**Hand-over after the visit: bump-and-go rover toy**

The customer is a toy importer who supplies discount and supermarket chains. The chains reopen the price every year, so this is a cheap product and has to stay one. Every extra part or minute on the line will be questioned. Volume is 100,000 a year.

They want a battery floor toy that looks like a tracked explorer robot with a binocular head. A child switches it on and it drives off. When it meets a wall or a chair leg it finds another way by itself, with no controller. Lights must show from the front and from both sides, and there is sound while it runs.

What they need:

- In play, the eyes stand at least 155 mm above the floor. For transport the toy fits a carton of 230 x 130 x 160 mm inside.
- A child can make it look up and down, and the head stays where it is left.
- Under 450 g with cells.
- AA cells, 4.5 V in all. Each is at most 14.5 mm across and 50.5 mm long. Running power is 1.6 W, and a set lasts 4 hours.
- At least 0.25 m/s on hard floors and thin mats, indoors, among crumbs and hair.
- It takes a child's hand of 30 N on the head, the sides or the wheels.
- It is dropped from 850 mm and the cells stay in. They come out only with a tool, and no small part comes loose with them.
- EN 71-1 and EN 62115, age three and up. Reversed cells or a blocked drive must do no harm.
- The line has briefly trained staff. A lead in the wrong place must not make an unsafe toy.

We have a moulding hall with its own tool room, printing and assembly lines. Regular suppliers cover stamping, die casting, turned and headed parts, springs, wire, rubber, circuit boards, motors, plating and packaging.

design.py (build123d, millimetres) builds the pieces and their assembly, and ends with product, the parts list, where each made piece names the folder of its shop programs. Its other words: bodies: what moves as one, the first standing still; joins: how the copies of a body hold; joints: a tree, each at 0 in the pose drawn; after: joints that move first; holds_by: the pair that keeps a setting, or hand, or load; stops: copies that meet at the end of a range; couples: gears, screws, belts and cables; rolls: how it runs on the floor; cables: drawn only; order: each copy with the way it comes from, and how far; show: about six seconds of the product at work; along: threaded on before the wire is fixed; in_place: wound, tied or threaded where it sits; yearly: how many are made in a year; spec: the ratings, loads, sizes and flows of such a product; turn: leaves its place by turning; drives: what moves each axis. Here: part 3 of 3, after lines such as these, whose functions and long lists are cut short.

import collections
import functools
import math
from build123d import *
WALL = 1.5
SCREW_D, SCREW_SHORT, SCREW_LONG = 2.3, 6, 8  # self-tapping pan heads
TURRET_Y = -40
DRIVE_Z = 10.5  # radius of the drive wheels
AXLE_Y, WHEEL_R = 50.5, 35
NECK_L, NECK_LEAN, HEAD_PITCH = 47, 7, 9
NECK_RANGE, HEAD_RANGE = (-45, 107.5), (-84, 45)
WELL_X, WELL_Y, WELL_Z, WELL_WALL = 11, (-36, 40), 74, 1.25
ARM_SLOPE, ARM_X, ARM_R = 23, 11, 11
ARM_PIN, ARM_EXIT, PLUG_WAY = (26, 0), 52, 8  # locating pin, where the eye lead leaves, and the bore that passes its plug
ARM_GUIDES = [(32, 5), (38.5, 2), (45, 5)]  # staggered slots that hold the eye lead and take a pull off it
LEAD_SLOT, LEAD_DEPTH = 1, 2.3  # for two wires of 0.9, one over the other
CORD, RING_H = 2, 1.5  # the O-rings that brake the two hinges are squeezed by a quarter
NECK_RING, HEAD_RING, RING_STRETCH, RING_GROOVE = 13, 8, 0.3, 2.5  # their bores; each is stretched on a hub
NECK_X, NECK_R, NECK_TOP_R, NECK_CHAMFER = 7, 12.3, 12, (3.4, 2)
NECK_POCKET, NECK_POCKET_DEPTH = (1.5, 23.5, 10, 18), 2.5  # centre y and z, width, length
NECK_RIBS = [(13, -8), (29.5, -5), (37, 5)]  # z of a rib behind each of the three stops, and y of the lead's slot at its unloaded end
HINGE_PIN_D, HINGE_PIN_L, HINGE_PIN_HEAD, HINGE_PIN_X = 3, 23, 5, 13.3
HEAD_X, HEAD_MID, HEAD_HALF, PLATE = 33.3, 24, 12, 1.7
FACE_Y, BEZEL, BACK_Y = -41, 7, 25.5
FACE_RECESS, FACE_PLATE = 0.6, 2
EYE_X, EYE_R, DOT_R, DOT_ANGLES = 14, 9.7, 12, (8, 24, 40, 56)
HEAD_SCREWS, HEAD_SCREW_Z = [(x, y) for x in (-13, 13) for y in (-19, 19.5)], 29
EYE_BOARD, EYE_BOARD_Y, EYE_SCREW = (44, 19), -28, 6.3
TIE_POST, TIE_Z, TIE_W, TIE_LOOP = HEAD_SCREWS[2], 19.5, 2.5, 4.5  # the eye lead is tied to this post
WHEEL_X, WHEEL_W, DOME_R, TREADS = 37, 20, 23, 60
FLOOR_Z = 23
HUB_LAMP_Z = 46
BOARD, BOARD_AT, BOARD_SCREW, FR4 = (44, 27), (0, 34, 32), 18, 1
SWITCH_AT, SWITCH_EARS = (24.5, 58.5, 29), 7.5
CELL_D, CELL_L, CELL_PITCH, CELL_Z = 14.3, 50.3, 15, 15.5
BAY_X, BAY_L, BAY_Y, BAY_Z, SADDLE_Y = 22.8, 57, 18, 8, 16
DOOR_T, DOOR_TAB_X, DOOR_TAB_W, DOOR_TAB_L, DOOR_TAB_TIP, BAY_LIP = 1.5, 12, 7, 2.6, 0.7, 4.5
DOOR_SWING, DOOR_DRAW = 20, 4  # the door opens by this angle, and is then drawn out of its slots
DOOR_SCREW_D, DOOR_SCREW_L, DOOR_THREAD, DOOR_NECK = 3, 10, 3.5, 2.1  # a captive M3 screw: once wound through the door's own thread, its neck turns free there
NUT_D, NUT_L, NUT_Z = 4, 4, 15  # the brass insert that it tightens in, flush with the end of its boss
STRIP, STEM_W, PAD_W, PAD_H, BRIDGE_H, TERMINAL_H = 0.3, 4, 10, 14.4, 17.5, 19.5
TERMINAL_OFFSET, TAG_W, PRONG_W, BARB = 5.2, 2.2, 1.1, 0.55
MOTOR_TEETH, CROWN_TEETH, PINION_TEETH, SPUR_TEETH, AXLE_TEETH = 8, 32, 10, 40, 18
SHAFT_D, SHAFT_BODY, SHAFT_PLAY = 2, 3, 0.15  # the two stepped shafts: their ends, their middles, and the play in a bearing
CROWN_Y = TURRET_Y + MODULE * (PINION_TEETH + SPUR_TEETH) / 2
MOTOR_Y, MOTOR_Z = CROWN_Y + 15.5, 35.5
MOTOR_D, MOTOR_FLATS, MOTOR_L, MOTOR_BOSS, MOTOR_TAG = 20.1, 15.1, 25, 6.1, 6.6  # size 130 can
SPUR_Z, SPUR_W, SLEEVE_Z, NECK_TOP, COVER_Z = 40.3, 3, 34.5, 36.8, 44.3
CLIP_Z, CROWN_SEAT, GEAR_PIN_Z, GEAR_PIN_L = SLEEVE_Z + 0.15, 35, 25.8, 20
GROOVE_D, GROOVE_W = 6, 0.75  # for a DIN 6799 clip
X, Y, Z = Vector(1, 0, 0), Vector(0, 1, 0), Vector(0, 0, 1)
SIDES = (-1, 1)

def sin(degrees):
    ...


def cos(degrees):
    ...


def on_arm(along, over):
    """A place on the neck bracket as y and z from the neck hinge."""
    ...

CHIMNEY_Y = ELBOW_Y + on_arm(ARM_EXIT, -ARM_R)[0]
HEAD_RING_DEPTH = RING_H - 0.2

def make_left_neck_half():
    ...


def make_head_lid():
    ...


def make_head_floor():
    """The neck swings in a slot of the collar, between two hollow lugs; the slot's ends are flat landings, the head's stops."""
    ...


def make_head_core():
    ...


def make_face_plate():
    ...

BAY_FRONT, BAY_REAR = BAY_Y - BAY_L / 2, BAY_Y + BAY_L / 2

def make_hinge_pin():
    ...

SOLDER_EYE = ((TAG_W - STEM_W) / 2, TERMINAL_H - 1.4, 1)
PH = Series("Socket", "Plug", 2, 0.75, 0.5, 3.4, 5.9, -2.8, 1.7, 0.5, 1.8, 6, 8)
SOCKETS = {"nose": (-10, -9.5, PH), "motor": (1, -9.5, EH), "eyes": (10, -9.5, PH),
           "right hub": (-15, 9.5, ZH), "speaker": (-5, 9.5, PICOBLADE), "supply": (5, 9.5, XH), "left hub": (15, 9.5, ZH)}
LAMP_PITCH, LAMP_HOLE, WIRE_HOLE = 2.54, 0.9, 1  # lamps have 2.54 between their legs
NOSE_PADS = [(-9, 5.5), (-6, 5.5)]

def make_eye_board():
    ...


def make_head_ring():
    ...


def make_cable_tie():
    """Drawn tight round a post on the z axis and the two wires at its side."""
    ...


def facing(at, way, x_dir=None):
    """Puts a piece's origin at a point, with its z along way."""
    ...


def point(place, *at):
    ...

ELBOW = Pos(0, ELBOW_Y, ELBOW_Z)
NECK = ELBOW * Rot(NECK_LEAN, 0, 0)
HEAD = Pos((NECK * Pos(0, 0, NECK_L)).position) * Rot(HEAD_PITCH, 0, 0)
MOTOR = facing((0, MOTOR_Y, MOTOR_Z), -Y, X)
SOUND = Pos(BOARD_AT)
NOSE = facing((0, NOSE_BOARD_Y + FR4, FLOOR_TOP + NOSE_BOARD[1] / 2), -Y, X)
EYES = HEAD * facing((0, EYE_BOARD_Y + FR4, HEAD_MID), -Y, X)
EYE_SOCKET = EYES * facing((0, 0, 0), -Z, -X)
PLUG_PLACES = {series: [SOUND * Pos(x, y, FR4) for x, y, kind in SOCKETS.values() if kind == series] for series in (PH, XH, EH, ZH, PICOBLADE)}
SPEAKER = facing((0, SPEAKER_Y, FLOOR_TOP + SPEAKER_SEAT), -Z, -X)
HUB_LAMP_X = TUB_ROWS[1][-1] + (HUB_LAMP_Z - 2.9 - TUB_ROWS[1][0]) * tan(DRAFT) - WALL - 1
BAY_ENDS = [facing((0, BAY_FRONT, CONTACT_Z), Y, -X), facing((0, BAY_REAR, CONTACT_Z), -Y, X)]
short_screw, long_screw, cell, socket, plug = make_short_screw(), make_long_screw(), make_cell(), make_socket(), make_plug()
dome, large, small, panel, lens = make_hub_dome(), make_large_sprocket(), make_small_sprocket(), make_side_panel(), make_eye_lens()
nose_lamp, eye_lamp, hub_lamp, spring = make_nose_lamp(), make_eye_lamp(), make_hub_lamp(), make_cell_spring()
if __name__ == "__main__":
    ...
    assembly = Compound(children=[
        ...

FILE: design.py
        NECK * make_left_neck_half(),  # Left neck half-1
        NECK * facing((NECK_X - NECK_POCKET_DEPTH, *NECK_POCKET[:2]), X) * short_screw,  # Neck screw-1
        HEAD * facing((NECK_X - HEAD_RING_DEPTH + RING_H / 2, 0, 0), X) * make_head_ring(),  # Head ring-1
        HEAD * facing((HINGE_PIN_X - HINGE_PIN_L, 0, 0), X) * make_hinge_pin(),  # Hinge pin-1
        HEAD * make_head_floor(),  # Head floor-1
        HEAD * make_head_core(),  # Head core-1
        HEAD * make_face_plate(),  # Face plate-1
        *[HEAD * facing((side * EYE_X, FACE_Y + FACE_PLATE, HEAD_MID), -Y, X * side) * lens for side in SIDES],  # Eye lens
        EYES * make_eye_board(),  # Eye board-1
        *[EYES * Pos(side * EYE_X, 0, FR4) * eye_lamp for side in SIDES],  # Eye lamp
        *[EYES * facing((0, side * EYE_SCREW, 0), -Z) * long_screw for side in SIDES],  # Eye screw
        HEAD * Pos(*TIE_POST, TIE_Z) * make_cable_tie(),  # Cable tie-1
        HEAD * make_head_lid(),  # Head lid-1
        *[HEAD * facing((x, y, HEAD_SCREW_Z - WALL), -Z) * long_screw for x, y in HEAD_SCREWS],  # Head screw
    ])


# ---------------------------------------------------------------- product

BLUE, GREY, DARK, BLACK, NATURAL = "#8fcdf2 plastic", "#a9abad plastic", "#48484b plastic", "#202022 plastic", "white plastic"
LEFT, RIGHT, FRONT, REAR, UP, DOWN = [1, 0, 0], [-1, 0, 0], [0, -1, 0], [0, 1, 0], [0, 0, 1], [0, 0, -1]
HEAD_UP, HEAD_DOWN = ([0, -way * sin(HEAD_PITCH), way * cos(HEAD_PITCH)] for way in (1, -1))
HEAD_REAR, HEAD_FRONT = ([0, way * cos(HEAD_PITCH), way * sin(HEAD_PITCH)] for way in (1, -1))
MOTOR_NAME, SWITCH_NAME = "small brushed DC motor 130, 6 V, 12500 rpm, knurled 2 mm shaft", "slide switch SS-12F15 SPDT with ears, 3 mm travel, lever 8, 50 V 0.5 A"
RATIO = CROWN_TEETH / MOTOR_TEETH * SPUR_TEETH / PINION_TEETH  # motor to vertical shaft
AXLE_RATIO = AXLE_TEETH / PINION_TEETH

MADE = {
    ("ABS", BLUE): ["Body shell", "Side panel", "Right neck half", "Left neck half", "Head floor", "Head lid"],
    ("ABS", GREY): ["Roof insert", "Right cheek", "Left cheek", "Right hinge cap", "Left hinge cap", "Head core", "Face plate"],
    ("ABS", DARK): ["Large sprocket", "Small sprocket", "Turret plate"],
    ("ABS", BLACK): ["Chassis", "Battery door", "Right track", "Left track", "Rear wheel", "Drive wheel"],
    ("ABS", "#3a3d44 plastic"): ["Windscreen"],
    ("ABS", "clear"): ["Hub dome"],  # the transparent grade, MABS
    ("PS", "#2aa5c8 clear plastic"): ["Eye lens"],
    ("PS", "clear green"): ["Bumper window"],
    ("TPE", "black rubber"): ["Drive tyre"],
    ("acetal (POM)", DARK): ["Turret"],
    ("acetal (POM)", NATURAL): ["Gear cover", "Compound gear", "Axle crown"],
    ("PA6", NATURAL): ["Motor pinion", "Spur gear", "Shaft pinion"],
    ("cold-heading steel C10C", "nickel"): ["Vertical shaft", "Drive axle", "Rear axle"],
    ("bolt steel 23MnB4", "nickel"): ["Hinge pin"],
    ("phosphor bronze", "nickel"): ["Bridge contact", "Terminal contact"],
    ("spring steel", "nickel"): ["Cell spring"],
    ("FR4", "green"): ["Sound board", "Nose board", "Eye board"],
}
pieces = {name: {"folder": name.lower().replace(" ", "_"), "material": material, "finish": finish} for (material, finish), names in MADE.items() for name in names}
pieces |= {f"{name} screw": {"bought": f"TAPPING {SCREW_D}x{SCREW_SHORT}"} for name in ("Switch", "Neck")}
pieces |= {f"{name} screw": {"bought": f"TAPPING {SCREW_D}x{SCREW_LONG}"} for name in ("Board", "Cover", "Track", "Turret", "Body", "Roof", "Bracket", "Hinge", "Eye", "Head")}
pieces |= {
    "Cell": {"bought": "CELL AA", "grams": 23},
    "Gear pin": {"bought": f"ISO2338 {SHAFT_D}x{GEAR_PIN_L}"},
    "Neck ring": {"bought": f"ORING {NECK_RING}x{CORD}"},
    "Head ring": {"bought": f"ORING {HEAD_RING}x{CORD}"},
    "Turret clip": {"bought": f"DIN6799 {GROOVE_D}"},
    "Door screw": {"bought": "captive pan head screw M3 x 10, neck 2.1, thread 3.5 long", "material": "steel", "finish": "zinc steel", "grams": 0.65,
                   "threads": [{"male": True, "d": DOOR_SCREW_D, "pitch": 0.5, "from": [0, 0, DOOR_THREAD - DOOR_SCREW_L], "to": [0, 0, -DOOR_SCREW_L]}]},
    "Door nut": {"bought": f"INSERT M{DOOR_SCREW_D}x{NUT_L}"},
    "Cable tie": {"bought": "cable tie 2.5 x 60, nylon", "material": "PA66", "finish": "white plastic", "grams": 0.1, "flexible": True},
    "Motor": {"bought": MOTOR_NAME, "material": "steel", "finish": "zinc steel", "grams": 16.6},
    "Motor shaft": {"bought": MOTOR_NAME, "material": "steel", "finish": "steel", "grams": 0.27},
    "Capacitor": {"bought": "ceramic disc capacitor 100 nF 50 V", "material": "ceramic, tinned copper legs", "finish": "orange plastic", "grams": 0.1},
    "Speaker": {"bought": "mylar toy loudspeaker 28 mm, 32 ohm, 0.5 W", "material": "zinc steel", "finish": "zinc steel", "grams": 5.5},
    "Switch": {"bought": SWITCH_NAME, "material": "zinc steel", "finish": "zinc steel", "grams": 0.9},
    "Switch lever": {"bought": SWITCH_NAME, "material": "pom", "finish": "black plastic", "grams": 0.1},
    "Nose lamp": {"bought": "LED 3 mm green, 2.1 V 20 mA", "material": "epoxy", "finish": "clear green", "grams": 0.1},
    "Eye lamp": {"bought": "LED 5 mm blue, 3 V 20 mA", "material": "epoxy", "finish": "clear blue", "grams": 0.25},
    "Hub lamp": {"bought": "LED 5 mm red and blue, self-flashing, 3 V 20 mA", "material": "epoxy", "finish": "clear red", "grams": 0.25},
    "Socket": {"bought": "JST PH socket B2B-PH-K, 2 poles, 2 A", "material": "PA66, tinned brass pins", "finish": "white plastic", "grams": 0.12},
    "Plug": {"bought": "JST PH plug PHR-2, 2 poles, 2 A", "material": "PA66, tinned bronze contacts", "finish": "white plastic", "grams": 0.1},
    "XH socket": {"bought": "JST XH socket B2B-XH-A, 2 poles, 3 A", "material": "PA66, tinned brass pins", "finish": "white plastic", "grams": 0.25},
    "XH plug": {"bought": "JST XH plug XHP-2, 2 poles, 3 A", "material": "PA66, tinned bronze contacts", "finish": "white plastic", "grams": 0.2},
    "EH socket": {"bought": "JST EH socket B2B-EH-A, 2 poles, 3 A", "material": "PA66, tinned brass pins", "finish": "white plastic", "grams": 0.15},
    "EH plug": {"bought": "JST EH plug EHR-2, 2 poles, 3 A", "material": "PA66, tinned bronze contacts", "finish": "white plastic", "grams": 0.15},

    "ZH socket": {"bought": "JST ZH socket B2B-ZR, 2 poles, 1 A", "material": "PA66, tinned brass pins", "finish": "white plastic", "grams": 0.07},
    "ZH plug": {"bought": "JST ZH plug ZHR-2, 2 poles, 1 A", "material": "PA66, tinned bronze contacts", "finish": "white plastic", "grams": 0.05},
    "PicoBlade socket": {"bought": "Molex PicoBlade socket 53047-0210, 2 poles, 1 A", "material": "PA66, tinned bronze pins", "finish": "white plastic", "grams": 0.05},
    "PicoBlade plug": {"bought": "Molex PicoBlade plug 51021-0200, 2 poles, 1 A", "material": "PA66, tinned bronze contacts", "finish": "white plastic", "grams": 0.04},
}


def copies(name, count):
    return [f"{name}-{k + 1}" for k in range(count)]


def put(names, way=None, travel=30):
    return {"put": [names] if isinstance(names, str) else names, **({"from": way, "travel": travel} if way else {})}


def group(name, *steps):
    return {"group": name, "steps": list(steps)}


def outer_side(side, track_name):
    """Track, panel and sprockets of one side, then its rear wheel."""
    k, way = (side + 3) // 2, [side, 0, 0]
    return [put(track_name, way), put([f"Track screw-{2 * k - 1}", f"Track screw-{2 * k}"], way, 40), put(f"Side panel-{k}", way), put([f"Large sprocket-{k}", f"Small sprocket-{k}"], way),
            put(f"Rear wheel-{k}", way)]


def lead(colour, *stations):
    """A 28 AWG wire through points on the chassis, or (body, point) on another body."""
    way = [s if isinstance(s[0], str) else ("chassis", s) for s in stations]
    at = [Vector(*p) for _, p in way]
    runs = [(b - a).normalized() for a, b in zip(at, at[1:])]
    ahead = [(a + b).normalized() for a, b in zip(runs[:1] + runs, runs + runs[-1:])]
    return {"d": 0.9, "finish": f"{colour} plastic", "through": [[body, list(p), [round(v, 3) for v in d]] for (body, p), d in zip(way, ahead)]}


def wire_hole(series, pole):
    """Where a wire leaves the top of its plug; pole -1 is pin 1."""
    return pole * series.pitch / 2, (series.front + series.back) / 2, series.mated


def into_plug(name, pole, toward):
    """The last bow of a wire that comes from the side toward, down into a plug."""
    x, y, series = SOCKETS[name]
    top = Vector(*point(SOUND * Pos(x, y, FR4), *wire_hole(series, pole)))
    return [tuple(top + Vector(*toward, 0).normalized() * out + Z * up) for out, up in ((5, 7), (1.5, 5.5), (0, 2), (0, 0))]


def eye_lead(colour, pole):
    """A ready-made lead with a plug at each end. It lies in the slots of the right cheek and the right neck half, with a bow of slack at each hinge."""
    x = -LEAD_DEPTH / 2 - pole * 0.55
    slots = [(s + way, t) for s, t in ARM_GUIDES[::-1] for way in (1, -1)]
    way_out = [(ARM_EXIT, -ARM_R), (ARM_EXIT, -7), (ARM_EXIT - 0.4, -0.5), (49.8, 3.8)]
    slack = [(27, 6.3), (22.8, 5), (21.6, 0.5), (20.4, -4.2), (16.8, -6), (13.4, -3.8), (10, -3.6)]
    in_arm = [point(ELBOW, x, *on_arm(*place)) for place in way_out + slots + slack]
    lower, middle, upper = ([(y, z + way) for way in (-1, 1)] for z, y in NECK_RIBS)
    round_trunnion = [(8.3 * sin(angle), 8.3 * cos(angle)) for angle in (160, 200, 240, 280)]
    in_neck = [("neck", point(NECK, x, y, z)) for y, z in (*round_trunnion, *lower, *middle, (-2.4, 33.1), (2.4, 33.4), *upper, (6.4, 44), (6, 53), (4.5, 59))]
    tied = (TIE_POST[0] - TIE_LOOP, TIE_POST[1] - pole * 0.55)
    bow = ((x, 2, 17), (x + 1, -5, 18.5), (x + 5, -12, 15.5), (tied[0] - 1, tied[1] + 1, 15.8), (*tied, TIE_Z), (*tied, TIE_Z + TIE_W), (tied[0] - 0.3, tied[1] + 1.5, 27.5), (5.5 - pole, -12.5, 29.5), (0.8 - pole, -11.5, 26.3))
    in_head = [("head", point(HEAD, *at)) for at in bow] + [("head", point(EYE_SOCKET * Pos(0, 0, out), *wire_hole(PH, pole))) for out in (3.5, 0)]
    down = [(x, CHIMNEY_Y - 0.8, WELL_Z + 3), (x, CHIMNEY_Y, WELL_Z - 4)]
    loop = [(x + 12, 38, 57), (x + 10, 62 + x, 60), (x - 3, 62 + x, 60), (x - 4, 40, 60), (x - 1, CHIMNEY_Y + 3, 62)]  # long enough to lift the shell off and pull the plug
    return lead(colour, *into_plug("eyes", pole, (0.1, 1))[::-1], *loop, *down[::-1], *in_arm, *in_neck, *in_head)


# Supply: one rail, 4.5 V from three AA cells, 0.35 A running and 0.7 A stalled, through the slide switch (the stop), a 0.5 A resettable fuse and a reverse guard.
# Motor: on that rail at the motor socket, 0.11 to 0.21 A; stalled it draws 0.55 A and trips its own 0.25 A resettable fuse. It has no driver, brake or encoder.
# Speaker: transistor Q1 from the sound chip, at the speaker socket: pulses of 0.14 A for half of the time, 0.07 A on average and 0.3 W in the 32 ohm coil.
# Lamps: 3 in the nose and 2 in the eyes with resistors on their own boards, 2 in the hubs with resistors on the sound board; about 10 mA each.
# Plugs: supply XH (3 A), motor EH (3 A), speaker PicoBlade (1 A), both hub lamps ZH (1 A), nose and eyes PH (2 A).
POLES = ((-1, "red"), (1, "black"))
MINUS_EYE, PLUS_EYE = (point(end, CELL_PITCH + TERMINAL_OFFSET + SOLDER_EYE[0], SOLDER_EYE[1], STRIP / 2) for end in BAY_ENDS)
SWITCH_PINS = [point(Pos(SWITCH_AT), 0, y, 8) for y in (0, 3)]  # the common pin, and the one that the lever meets at the rear: on
cables = [
    lead("red", PLUS_EYE, (19.3, 49.5, 26.8), (18, 55, 29), (17, 58, 36), (19, 58, 42), (23, 58.3, 42.5), (*SWITCH_PINS[0][:2], 39), SWITCH_PINS[0]),
    lead("red", SWITCH_PINS[1], (*SWITCH_PINS[1][:2], 39), (22.5, 61.5, 45), (14, 56, 52), *into_plug("supply", -1, (0.6, 1))),
    lead("black", MINUS_EYE, (-20.2, -6, 26.6), (-21.5, 8, 29), (-21, 24, 39), (-12, 34, 47), *into_plug("supply", 1, (-0.5, -1))),
    *[lead(colour, point(MOTOR, pole * MOTOR_TAG, 0, -MOTOR_L - 3), (pole * MOTOR_TAG, 18.2, MOTOR_Z + 1.1), (pole * 6, 19, MOTOR_Z + 6.5), *into_plug("motor", pole, (pole * 0.7, -1))) for pole, colour in POLES],
    *[lead("yellow", point(SPEAKER, -pole * 1.35, -8.9, -3.8), (pole * 1.35, 59, 33), (pole - 2, 56.5, 43), *into_plug("speaker", pole, (0.2, 1))) for pole, _ in POLES],
    *[lead(colour, point(NOSE, *pad, 0), (pad[0], -62, 38.8), (pad[0], -58.5, 43.5), (pad[0] - 0.5, -53, 48.5), (pole - 11, -38, 49.5), (pole - 12, 0, 49), *into_plug("nose", pole, (-0.2, -1))) for (pole, colour), pad in zip(POLES, NOSE_PADS)],
    *[lead(colour, (side * (HUB_LAMP_X - 5), AXLE_Y - side * pole * LAMP_PITCH / 2, HUB_LAMP_Z), (side * 24, AXLE_Y - side * pole * LAMP_PITCH / 2, HUB_LAMP_Z + 0.3), *into_plug(name, pole, (side, 0.9)))
      for side, name in zip(SIDES, ("right hub", "left hub")) for pole, colour in POLES],
    *[eye_lead(colour, pole) for pole, colour in POLES],
]

SPRUNG = ["Terminal contact-1", "Bridge contact-2", "Bridge contact-1"]  # the plates at the cells' minus poles
HEAD_SOCKET, HEAD_PLUG, BODY_PLUG = "Socket-3", "Plug-3", "Plug-2"  # the two ends of the eye lead
BOARD_SOCKETS = [name for series, places in PLUG_PLACES.items() for name in copies(series.socket, len(places))]
BOARD_PLUGS = [name for series, places in PLUG_PLACES.items() for name in copies(series.plug, len(places))]

product = {
    "name": "Bump-and-go toy rover with a binocular head",
    "yearly": 100000,
    "pieces": pieces,
    "bodies": {
        "chassis": ["Chassis-1"],
        "turret": ["Turret-1", "Turret plate-1", *copies("Turret screw", 2), "Turret clip-1"],
        "drive axle": ["Drive axle-1", "Axle crown-1", *copies("Drive wheel", 2), *copies("Drive tyre", 2)],
        "vertical shaft": ["Vertical shaft-1", "Shaft pinion-1", "Spur gear-1"],
        "compound gear": ["Compound gear-1"],
        "rotor": ["Motor shaft-1", "Motor pinion-1"],
        "rear axle": ["Rear axle-1", *copies("Rear wheel", 2), *copies("Hub dome", 2)],
        "neck": ["Right neck half-1", "Left neck half-1", "Neck screw-1", "Head ring-1"],
        "head": ["Head floor-1", "Head lid-1", "Head core-1", "Face plate-1", "Eye board-1", HEAD_SOCKET, HEAD_PLUG, "Hinge pin-1", "Cable tie-1", *copies("Eye lens", 2), *copies("Eye lamp", 2), *copies("Eye screw", 2), *copies("Head screw", 4)],
        "switch lever": ["Switch lever-1"],
    },
    "joins": [
        ["Motor pinion-1", "Motor shaft-1", "press"], ["Turret clip-1", "Turret-1", "snap"], ["Axle crown-1", "Drive axle-1", "press"],
        ["Shaft pinion-1", "Vertical shaft-1", "press"], ["Spur gear-1", "Vertical shaft-1", "press"], ["Hinge pin-1", "Head floor-1", "press"],
        ["Capacitor-1", "Motor-1", "solder"], ["Speaker-1", "Chassis-1", "glue"], ["Bumper window-1", "Chassis-1", "glue"], ["Nose board-1", "Chassis-1", "glue"], ["Cable tie-1", "Head floor-1", "tie"],
        ["Door nut-1", "Chassis-1", "press"], [HEAD_SOCKET, "Eye board-1", "solder"],
        *[[f"{a}-{k}", b.format(k), how] for k in (1, 2) for a, b, how in (
            ("Drive wheel", "Drive axle-1", "press"), ("Drive tyre", "Drive wheel-{}", "press"), ("Rear wheel", "Rear axle-1", "press"), ("Hub dome", "Rear wheel-{}", "glue"),
            ("Hub lamp", "Chassis-1", "glue"), ("Eye lamp", "Eye board-1", "solder"), ("Bridge contact", "Chassis-1", "snap"), ("Terminal contact", "Chassis-1", "snap"))],
        *[[f"{size} sprocket-{k}", f"{side} track-1", "glue"] for k, side in ((1, "Right"), (2, "Left")) for size in ("Large", "Small")],
        *[[f"{side} hinge cap-1", f"{side} cheek-1", "glue"] for side in ("Right", "Left")],
        *[[f"Cell spring-{k + 1}", plate, "solder"] for k, plate in enumerate(SPRUNG)],
        *[[name, "Nose board-1", "solder"] for name in copies("Nose lamp", 3)],
        *[[name, "Sound board-1", "solder"] for name in BOARD_SOCKETS],
        *[[*pair, "press"] for pair in zip(BOARD_PLUGS + [HEAD_PLUG], BOARD_SOCKETS + [HEAD_SOCKET])],  # a plug holds by its friction lock and contacts
    ],
    "joints": [
        {"name": "swivel", "type": "hinge", "on": "chassis", "moves": "turret", "at": [0, TURRET_Y, FLOOR_Z + 3], "axis": UP},
        {"name": "drive", "type": "hinge", "on": "turret", "moves": "drive axle", "at": [0, TURRET_Y, DRIVE_Z], "axis": LEFT},
        {"name": "vertical shaft", "type": "hinge", "on": "turret", "moves": "vertical shaft", "at": [0, TURRET_Y, FLOOR_Z + 3], "axis": UP},
        {"name": "compound gear", "type": "hinge", "on": "chassis", "moves": "compound gear", "at": [0, CROWN_Y, SPUR_Z], "axis": UP},
        {"name": "rotor", "type": "hinge", "on": "chassis", "moves": "rotor", "at": [0, MOTOR_Y, MOTOR_Z], "axis": FRONT},
        {"name": "rear axle", "type": "hinge", "on": "chassis", "moves": "rear axle", "at": [0, AXLE_Y, WHEEL_R], "axis": LEFT},
        # The neck is free with the head anywhere, until the head meets the roof; only its last stretch forward needs the head tipped up
        {"name": "neck", "type": "hinge", "on": "chassis", "moves": "neck", "at": point(ELBOW, 0, 0, 0), "axis": LEFT, "range": list(NECK_RANGE), "after": {"head": -62}, "holds_by": ["Neck ring-1", "Left neck half-1"]},
        {"name": "head", "type": "hinge", "on": "neck", "moves": "head", "at": point(HEAD, 0, 0, 0), "axis": LEFT, "range": list(HEAD_RANGE), "holds_by": ["Head ring-1", "Head floor-1"]},
        {"name": "switch", "type": "slide", "on": "chassis", "moves": "switch lever", "at": list(SWITCH_AT), "axis": REAR, "range": [0, 3], "holds_by": ["Switch lever-1", "Switch-1"]},
    ],
    "stops": [
        *[{"joint": "neck", "at": end, "between": [stop, "Right neck half-1"]} for end, stop in zip(NECK_RANGE, ("Right cheek-1", "Roof insert-1"))],
        *[{"joint": "head", "at": end, "between": ["Head floor-1", "Right neck half-1"]} for end in HEAD_RANGE],
        *[{"joint": "switch", "at": end, "between": ["Switch lever-1", "Switch-1"]} for end in (0, 3)],
    ],
    # The train is a differential: the spur gear turns with the turret, and on top of that with the wheels. Only the wheels' share is coupled here
    "couples": [
        {"follows": "vertical shaft", "drive": "drive", "ratio": -AXLE_RATIO, "between": ["Shaft pinion-1", "Axle crown-1"]},
        {"follows": "compound gear", "drive": "vertical shaft", "ratio": -SPUR_TEETH / PINION_TEETH, "between": ["Compound gear-1", "Spur gear-1"]},
        {"follows": "rotor", "drive": "compound gear", "ratio": CROWN_TEETH / MOTOR_TEETH, "between": ["Motor pinion-1", "Compound gear-1"]},
    ],
    # Behind cells, springs and fuses the motor rolls the toy at 7500 rpm, bears 0.6 mN m and stalls at 2 mN m; each mesh passes 0.9 of it.
    # The same motor swings the turret whenever the wheels are held back; it is listed for the wheels alone
    "drives": [
        {"joint": "drive", "by": ["Motor-1", "Motor shaft-1"], "rated": 0.0125, "peak": 0.042, "speed": 7500 * 6 / RATIO / AXLE_RATIO},
    ],
    "rolls": {"along": FRONT, "wheels": [["drive", "Drive tyre-1"], ["drive", "Drive tyre-2"], ["rear axle", "Rear wheel-1"], ["rear axle", "Rear wheel-2"]], "driven_by": "drive"},
    "cables": cables,
    "order": [
        put("Chassis-1"), put("Door nut-1", DOWN),
        group("turret", put("Turret-1"), group("shaft", put("Vertical shaft-1"), put("Shaft pinion-1", DOWN)), put("@shaft", DOWN, 50)),
        put("@turret", DOWN, 50), {"put": ["Turret clip-1"], "path": [[-9, 0, 0], [0, 0, 50]]}, put("Gear pin-1", UP, 60),
        group("motor", put(["Motor-1", "Motor shaft-1"]), put("Motor pinion-1", FRONT), put("Capacitor-1", UP)), put("@motor", UP, 60),
        # The turret is still open below: an anvil stands under the shaft's foot while the spur gear is pressed down to its shoulder
        put("Compound gear-1", UP, 60), put("Spur gear-1", UP, 60), put("Gear cover-1", UP, 60), put(copies("Cover screw", 3), UP, 60),
        group("axle", put("Drive axle-1"), put("Axle crown-1", LEFT), put("Drive wheel-1", RIGHT), put("Drive wheel-2", LEFT), put("Drive tyre-1", RIGHT), put("Drive tyre-2", LEFT)), put("@axle", DOWN),
        put("Turret plate-1", DOWN), put(copies("Turret screw", 2), DOWN),
        *[step for k, plate in enumerate(SPRUNG) for step in (group(f"contact {k + 1}", put(plate), put(f"Cell spring-{k + 1}", FRONT if k == 1 else REAR)), put(f"@contact {k + 1}", DOWN))],
        put("Terminal contact-2", DOWN),
        put(["Switch-1", "Switch lever-1"], UP, 60), put(copies("Switch screw", 2), UP, 60), put("Speaker-1", UP, 60),
        {"put": ["Bumper window-1"], "path": [[0, 2.8, 0], [0, 0, 50]]},
        group("nose lights", put("Nose board-1"), put(copies("Nose lamp", 3), FRONT)), put("@nose lights", UP, 50),
        {"put": ["Hub lamp-1"], "path": [[12, 0, 0], [0, 0, 40]]}, {"put": ["Hub lamp-2"], "path": [[-12, 0, 0], [0, 0, 40]]},
        group("sound board", put("Sound board-1"), put(BOARD_SOCKETS, UP)), put("@sound board", UP, 60), put(copies("Board screw", 2), UP, 60),
        put([name for name in BOARD_PLUGS if name != BODY_PLUG], UP, 60),
        put("Rear axle-1", LEFT, 110), *outer_side(-1, "Right track-1"), *outer_side(1, "Left track-1"), put("Hub dome-1", RIGHT), put("Hub dome-2", LEFT),
        group("top",
              put("Body shell-1"),
              group("mast",
                    put("Head floor-1"),
                    # The eye lead is pressed into the right half's slots, both plugs outside, before the left half closes them; its upper plug goes ahead through the collar
                    group("neck", put("Right neck half-1"), put("Left neck half-1", LEFT), put("Neck screw-1", LEFT), put("Head ring-1", LEFT)), put("@neck", HEAD_DOWN), put("Hinge pin-1", LEFT, 45),
                    # Each lens goes in with its gate's stub outward, where the bezel leaves room
                    group("face",
                          put("Face plate-1"), put(copies("Eye lens", 2), HEAD_REAR),
                          group("eye lights", put("Eye board-1"), put(copies("Eye lamp", 2), HEAD_FRONT), put(HEAD_SOCKET, HEAD_REAR)), put("@eye lights", HEAD_REAR),
                          put(copies("Eye screw", 2), HEAD_REAR), put("Head core-1", HEAD_REAR)),
                    put("@face", HEAD_UP), put(HEAD_PLUG, HEAD_REAR, 12), {"put": ["Cable tie-1"], "in_place": "tied"}, put("Head lid-1", HEAD_UP), put(copies("Head screw", 4), HEAD_DOWN),
                    # The lead is pressed into the right cheek's slots likewise, and its lower plug drops through the insert's chimney
                    put("Right cheek-1", RIGHT), group("left cheek", put("Left cheek-1"), put("Neck ring-1", RIGHT)), put("@left cheek", LEFT),
                    put("Hinge screw-1", LEFT), put("Right hinge cap-1", RIGHT), put("Left hinge cap-1", LEFT),
                    put("Roof insert-1", DOWN, 40), put(["Bracket screw-1", "Bracket screw-2"], RIGHT), put(["Bracket screw-3", "Bracket screw-4"], LEFT)),
              put("@mast", UP, 50), put("Windscreen-1", DOWN, 50), put(copies("Roof screw", 2), DOWN, 70)),
        put(BODY_PLUG, UP, 60), put("@top", UP, 70), put(copies("Body screw", 4), DOWN, 80),
        put(copies("Cell", 3), DOWN),
        {"put": ["Battery door-1"], "turn": {"at": [0, BAY_FRONT - 0.15, BAY_Z - DOOR_T], "axis": LEFT, "angle": -DOOR_SWING}, "path": [[0, DOOR_DRAW * cos(DOOR_SWING), -DOOR_DRAW * sin(DOOR_SWING)], [0, 0, -20]]}, put("Door screw-1", DOWN),
    ],
    "show": [
        {"move": {"switch": 3}, "seconds": 0.3},
        {"light": True, "seconds": 0.3},
        {"move": {"drive": 1440}, "seconds": 1.2, "steady": True},
        {"move": {"swivel": 360}, "seconds": 1, "steady": True},
        {"move": {"drive": 2520}, "seconds": 0.9, "steady": True},
        {"move": {"neck": 107, "head": -83}, "seconds": 1.2},
        {"move": {"neck": 0, "head": 0}, "seconds": 1.1},
    ],
    "spec": {"size": [115, 175, None], "grams": 350, "volts": 4.5, "watts": 1.6, "run_hours": 4,
             "loads": [{"joint": "neck", "newtons": 30}, {"joint": "head", "newtons": 30},  # a child's hand against the stops, on a pod and on a wheel
                       {"on": "Left track-1", "newtons": 30, "way": UP}, {"on": "Rear wheel-2", "newtons": 30, "way": RIGHT, "at": [WHEEL_X + WHEEL_W, AXLE_Y, 8]}]},
}
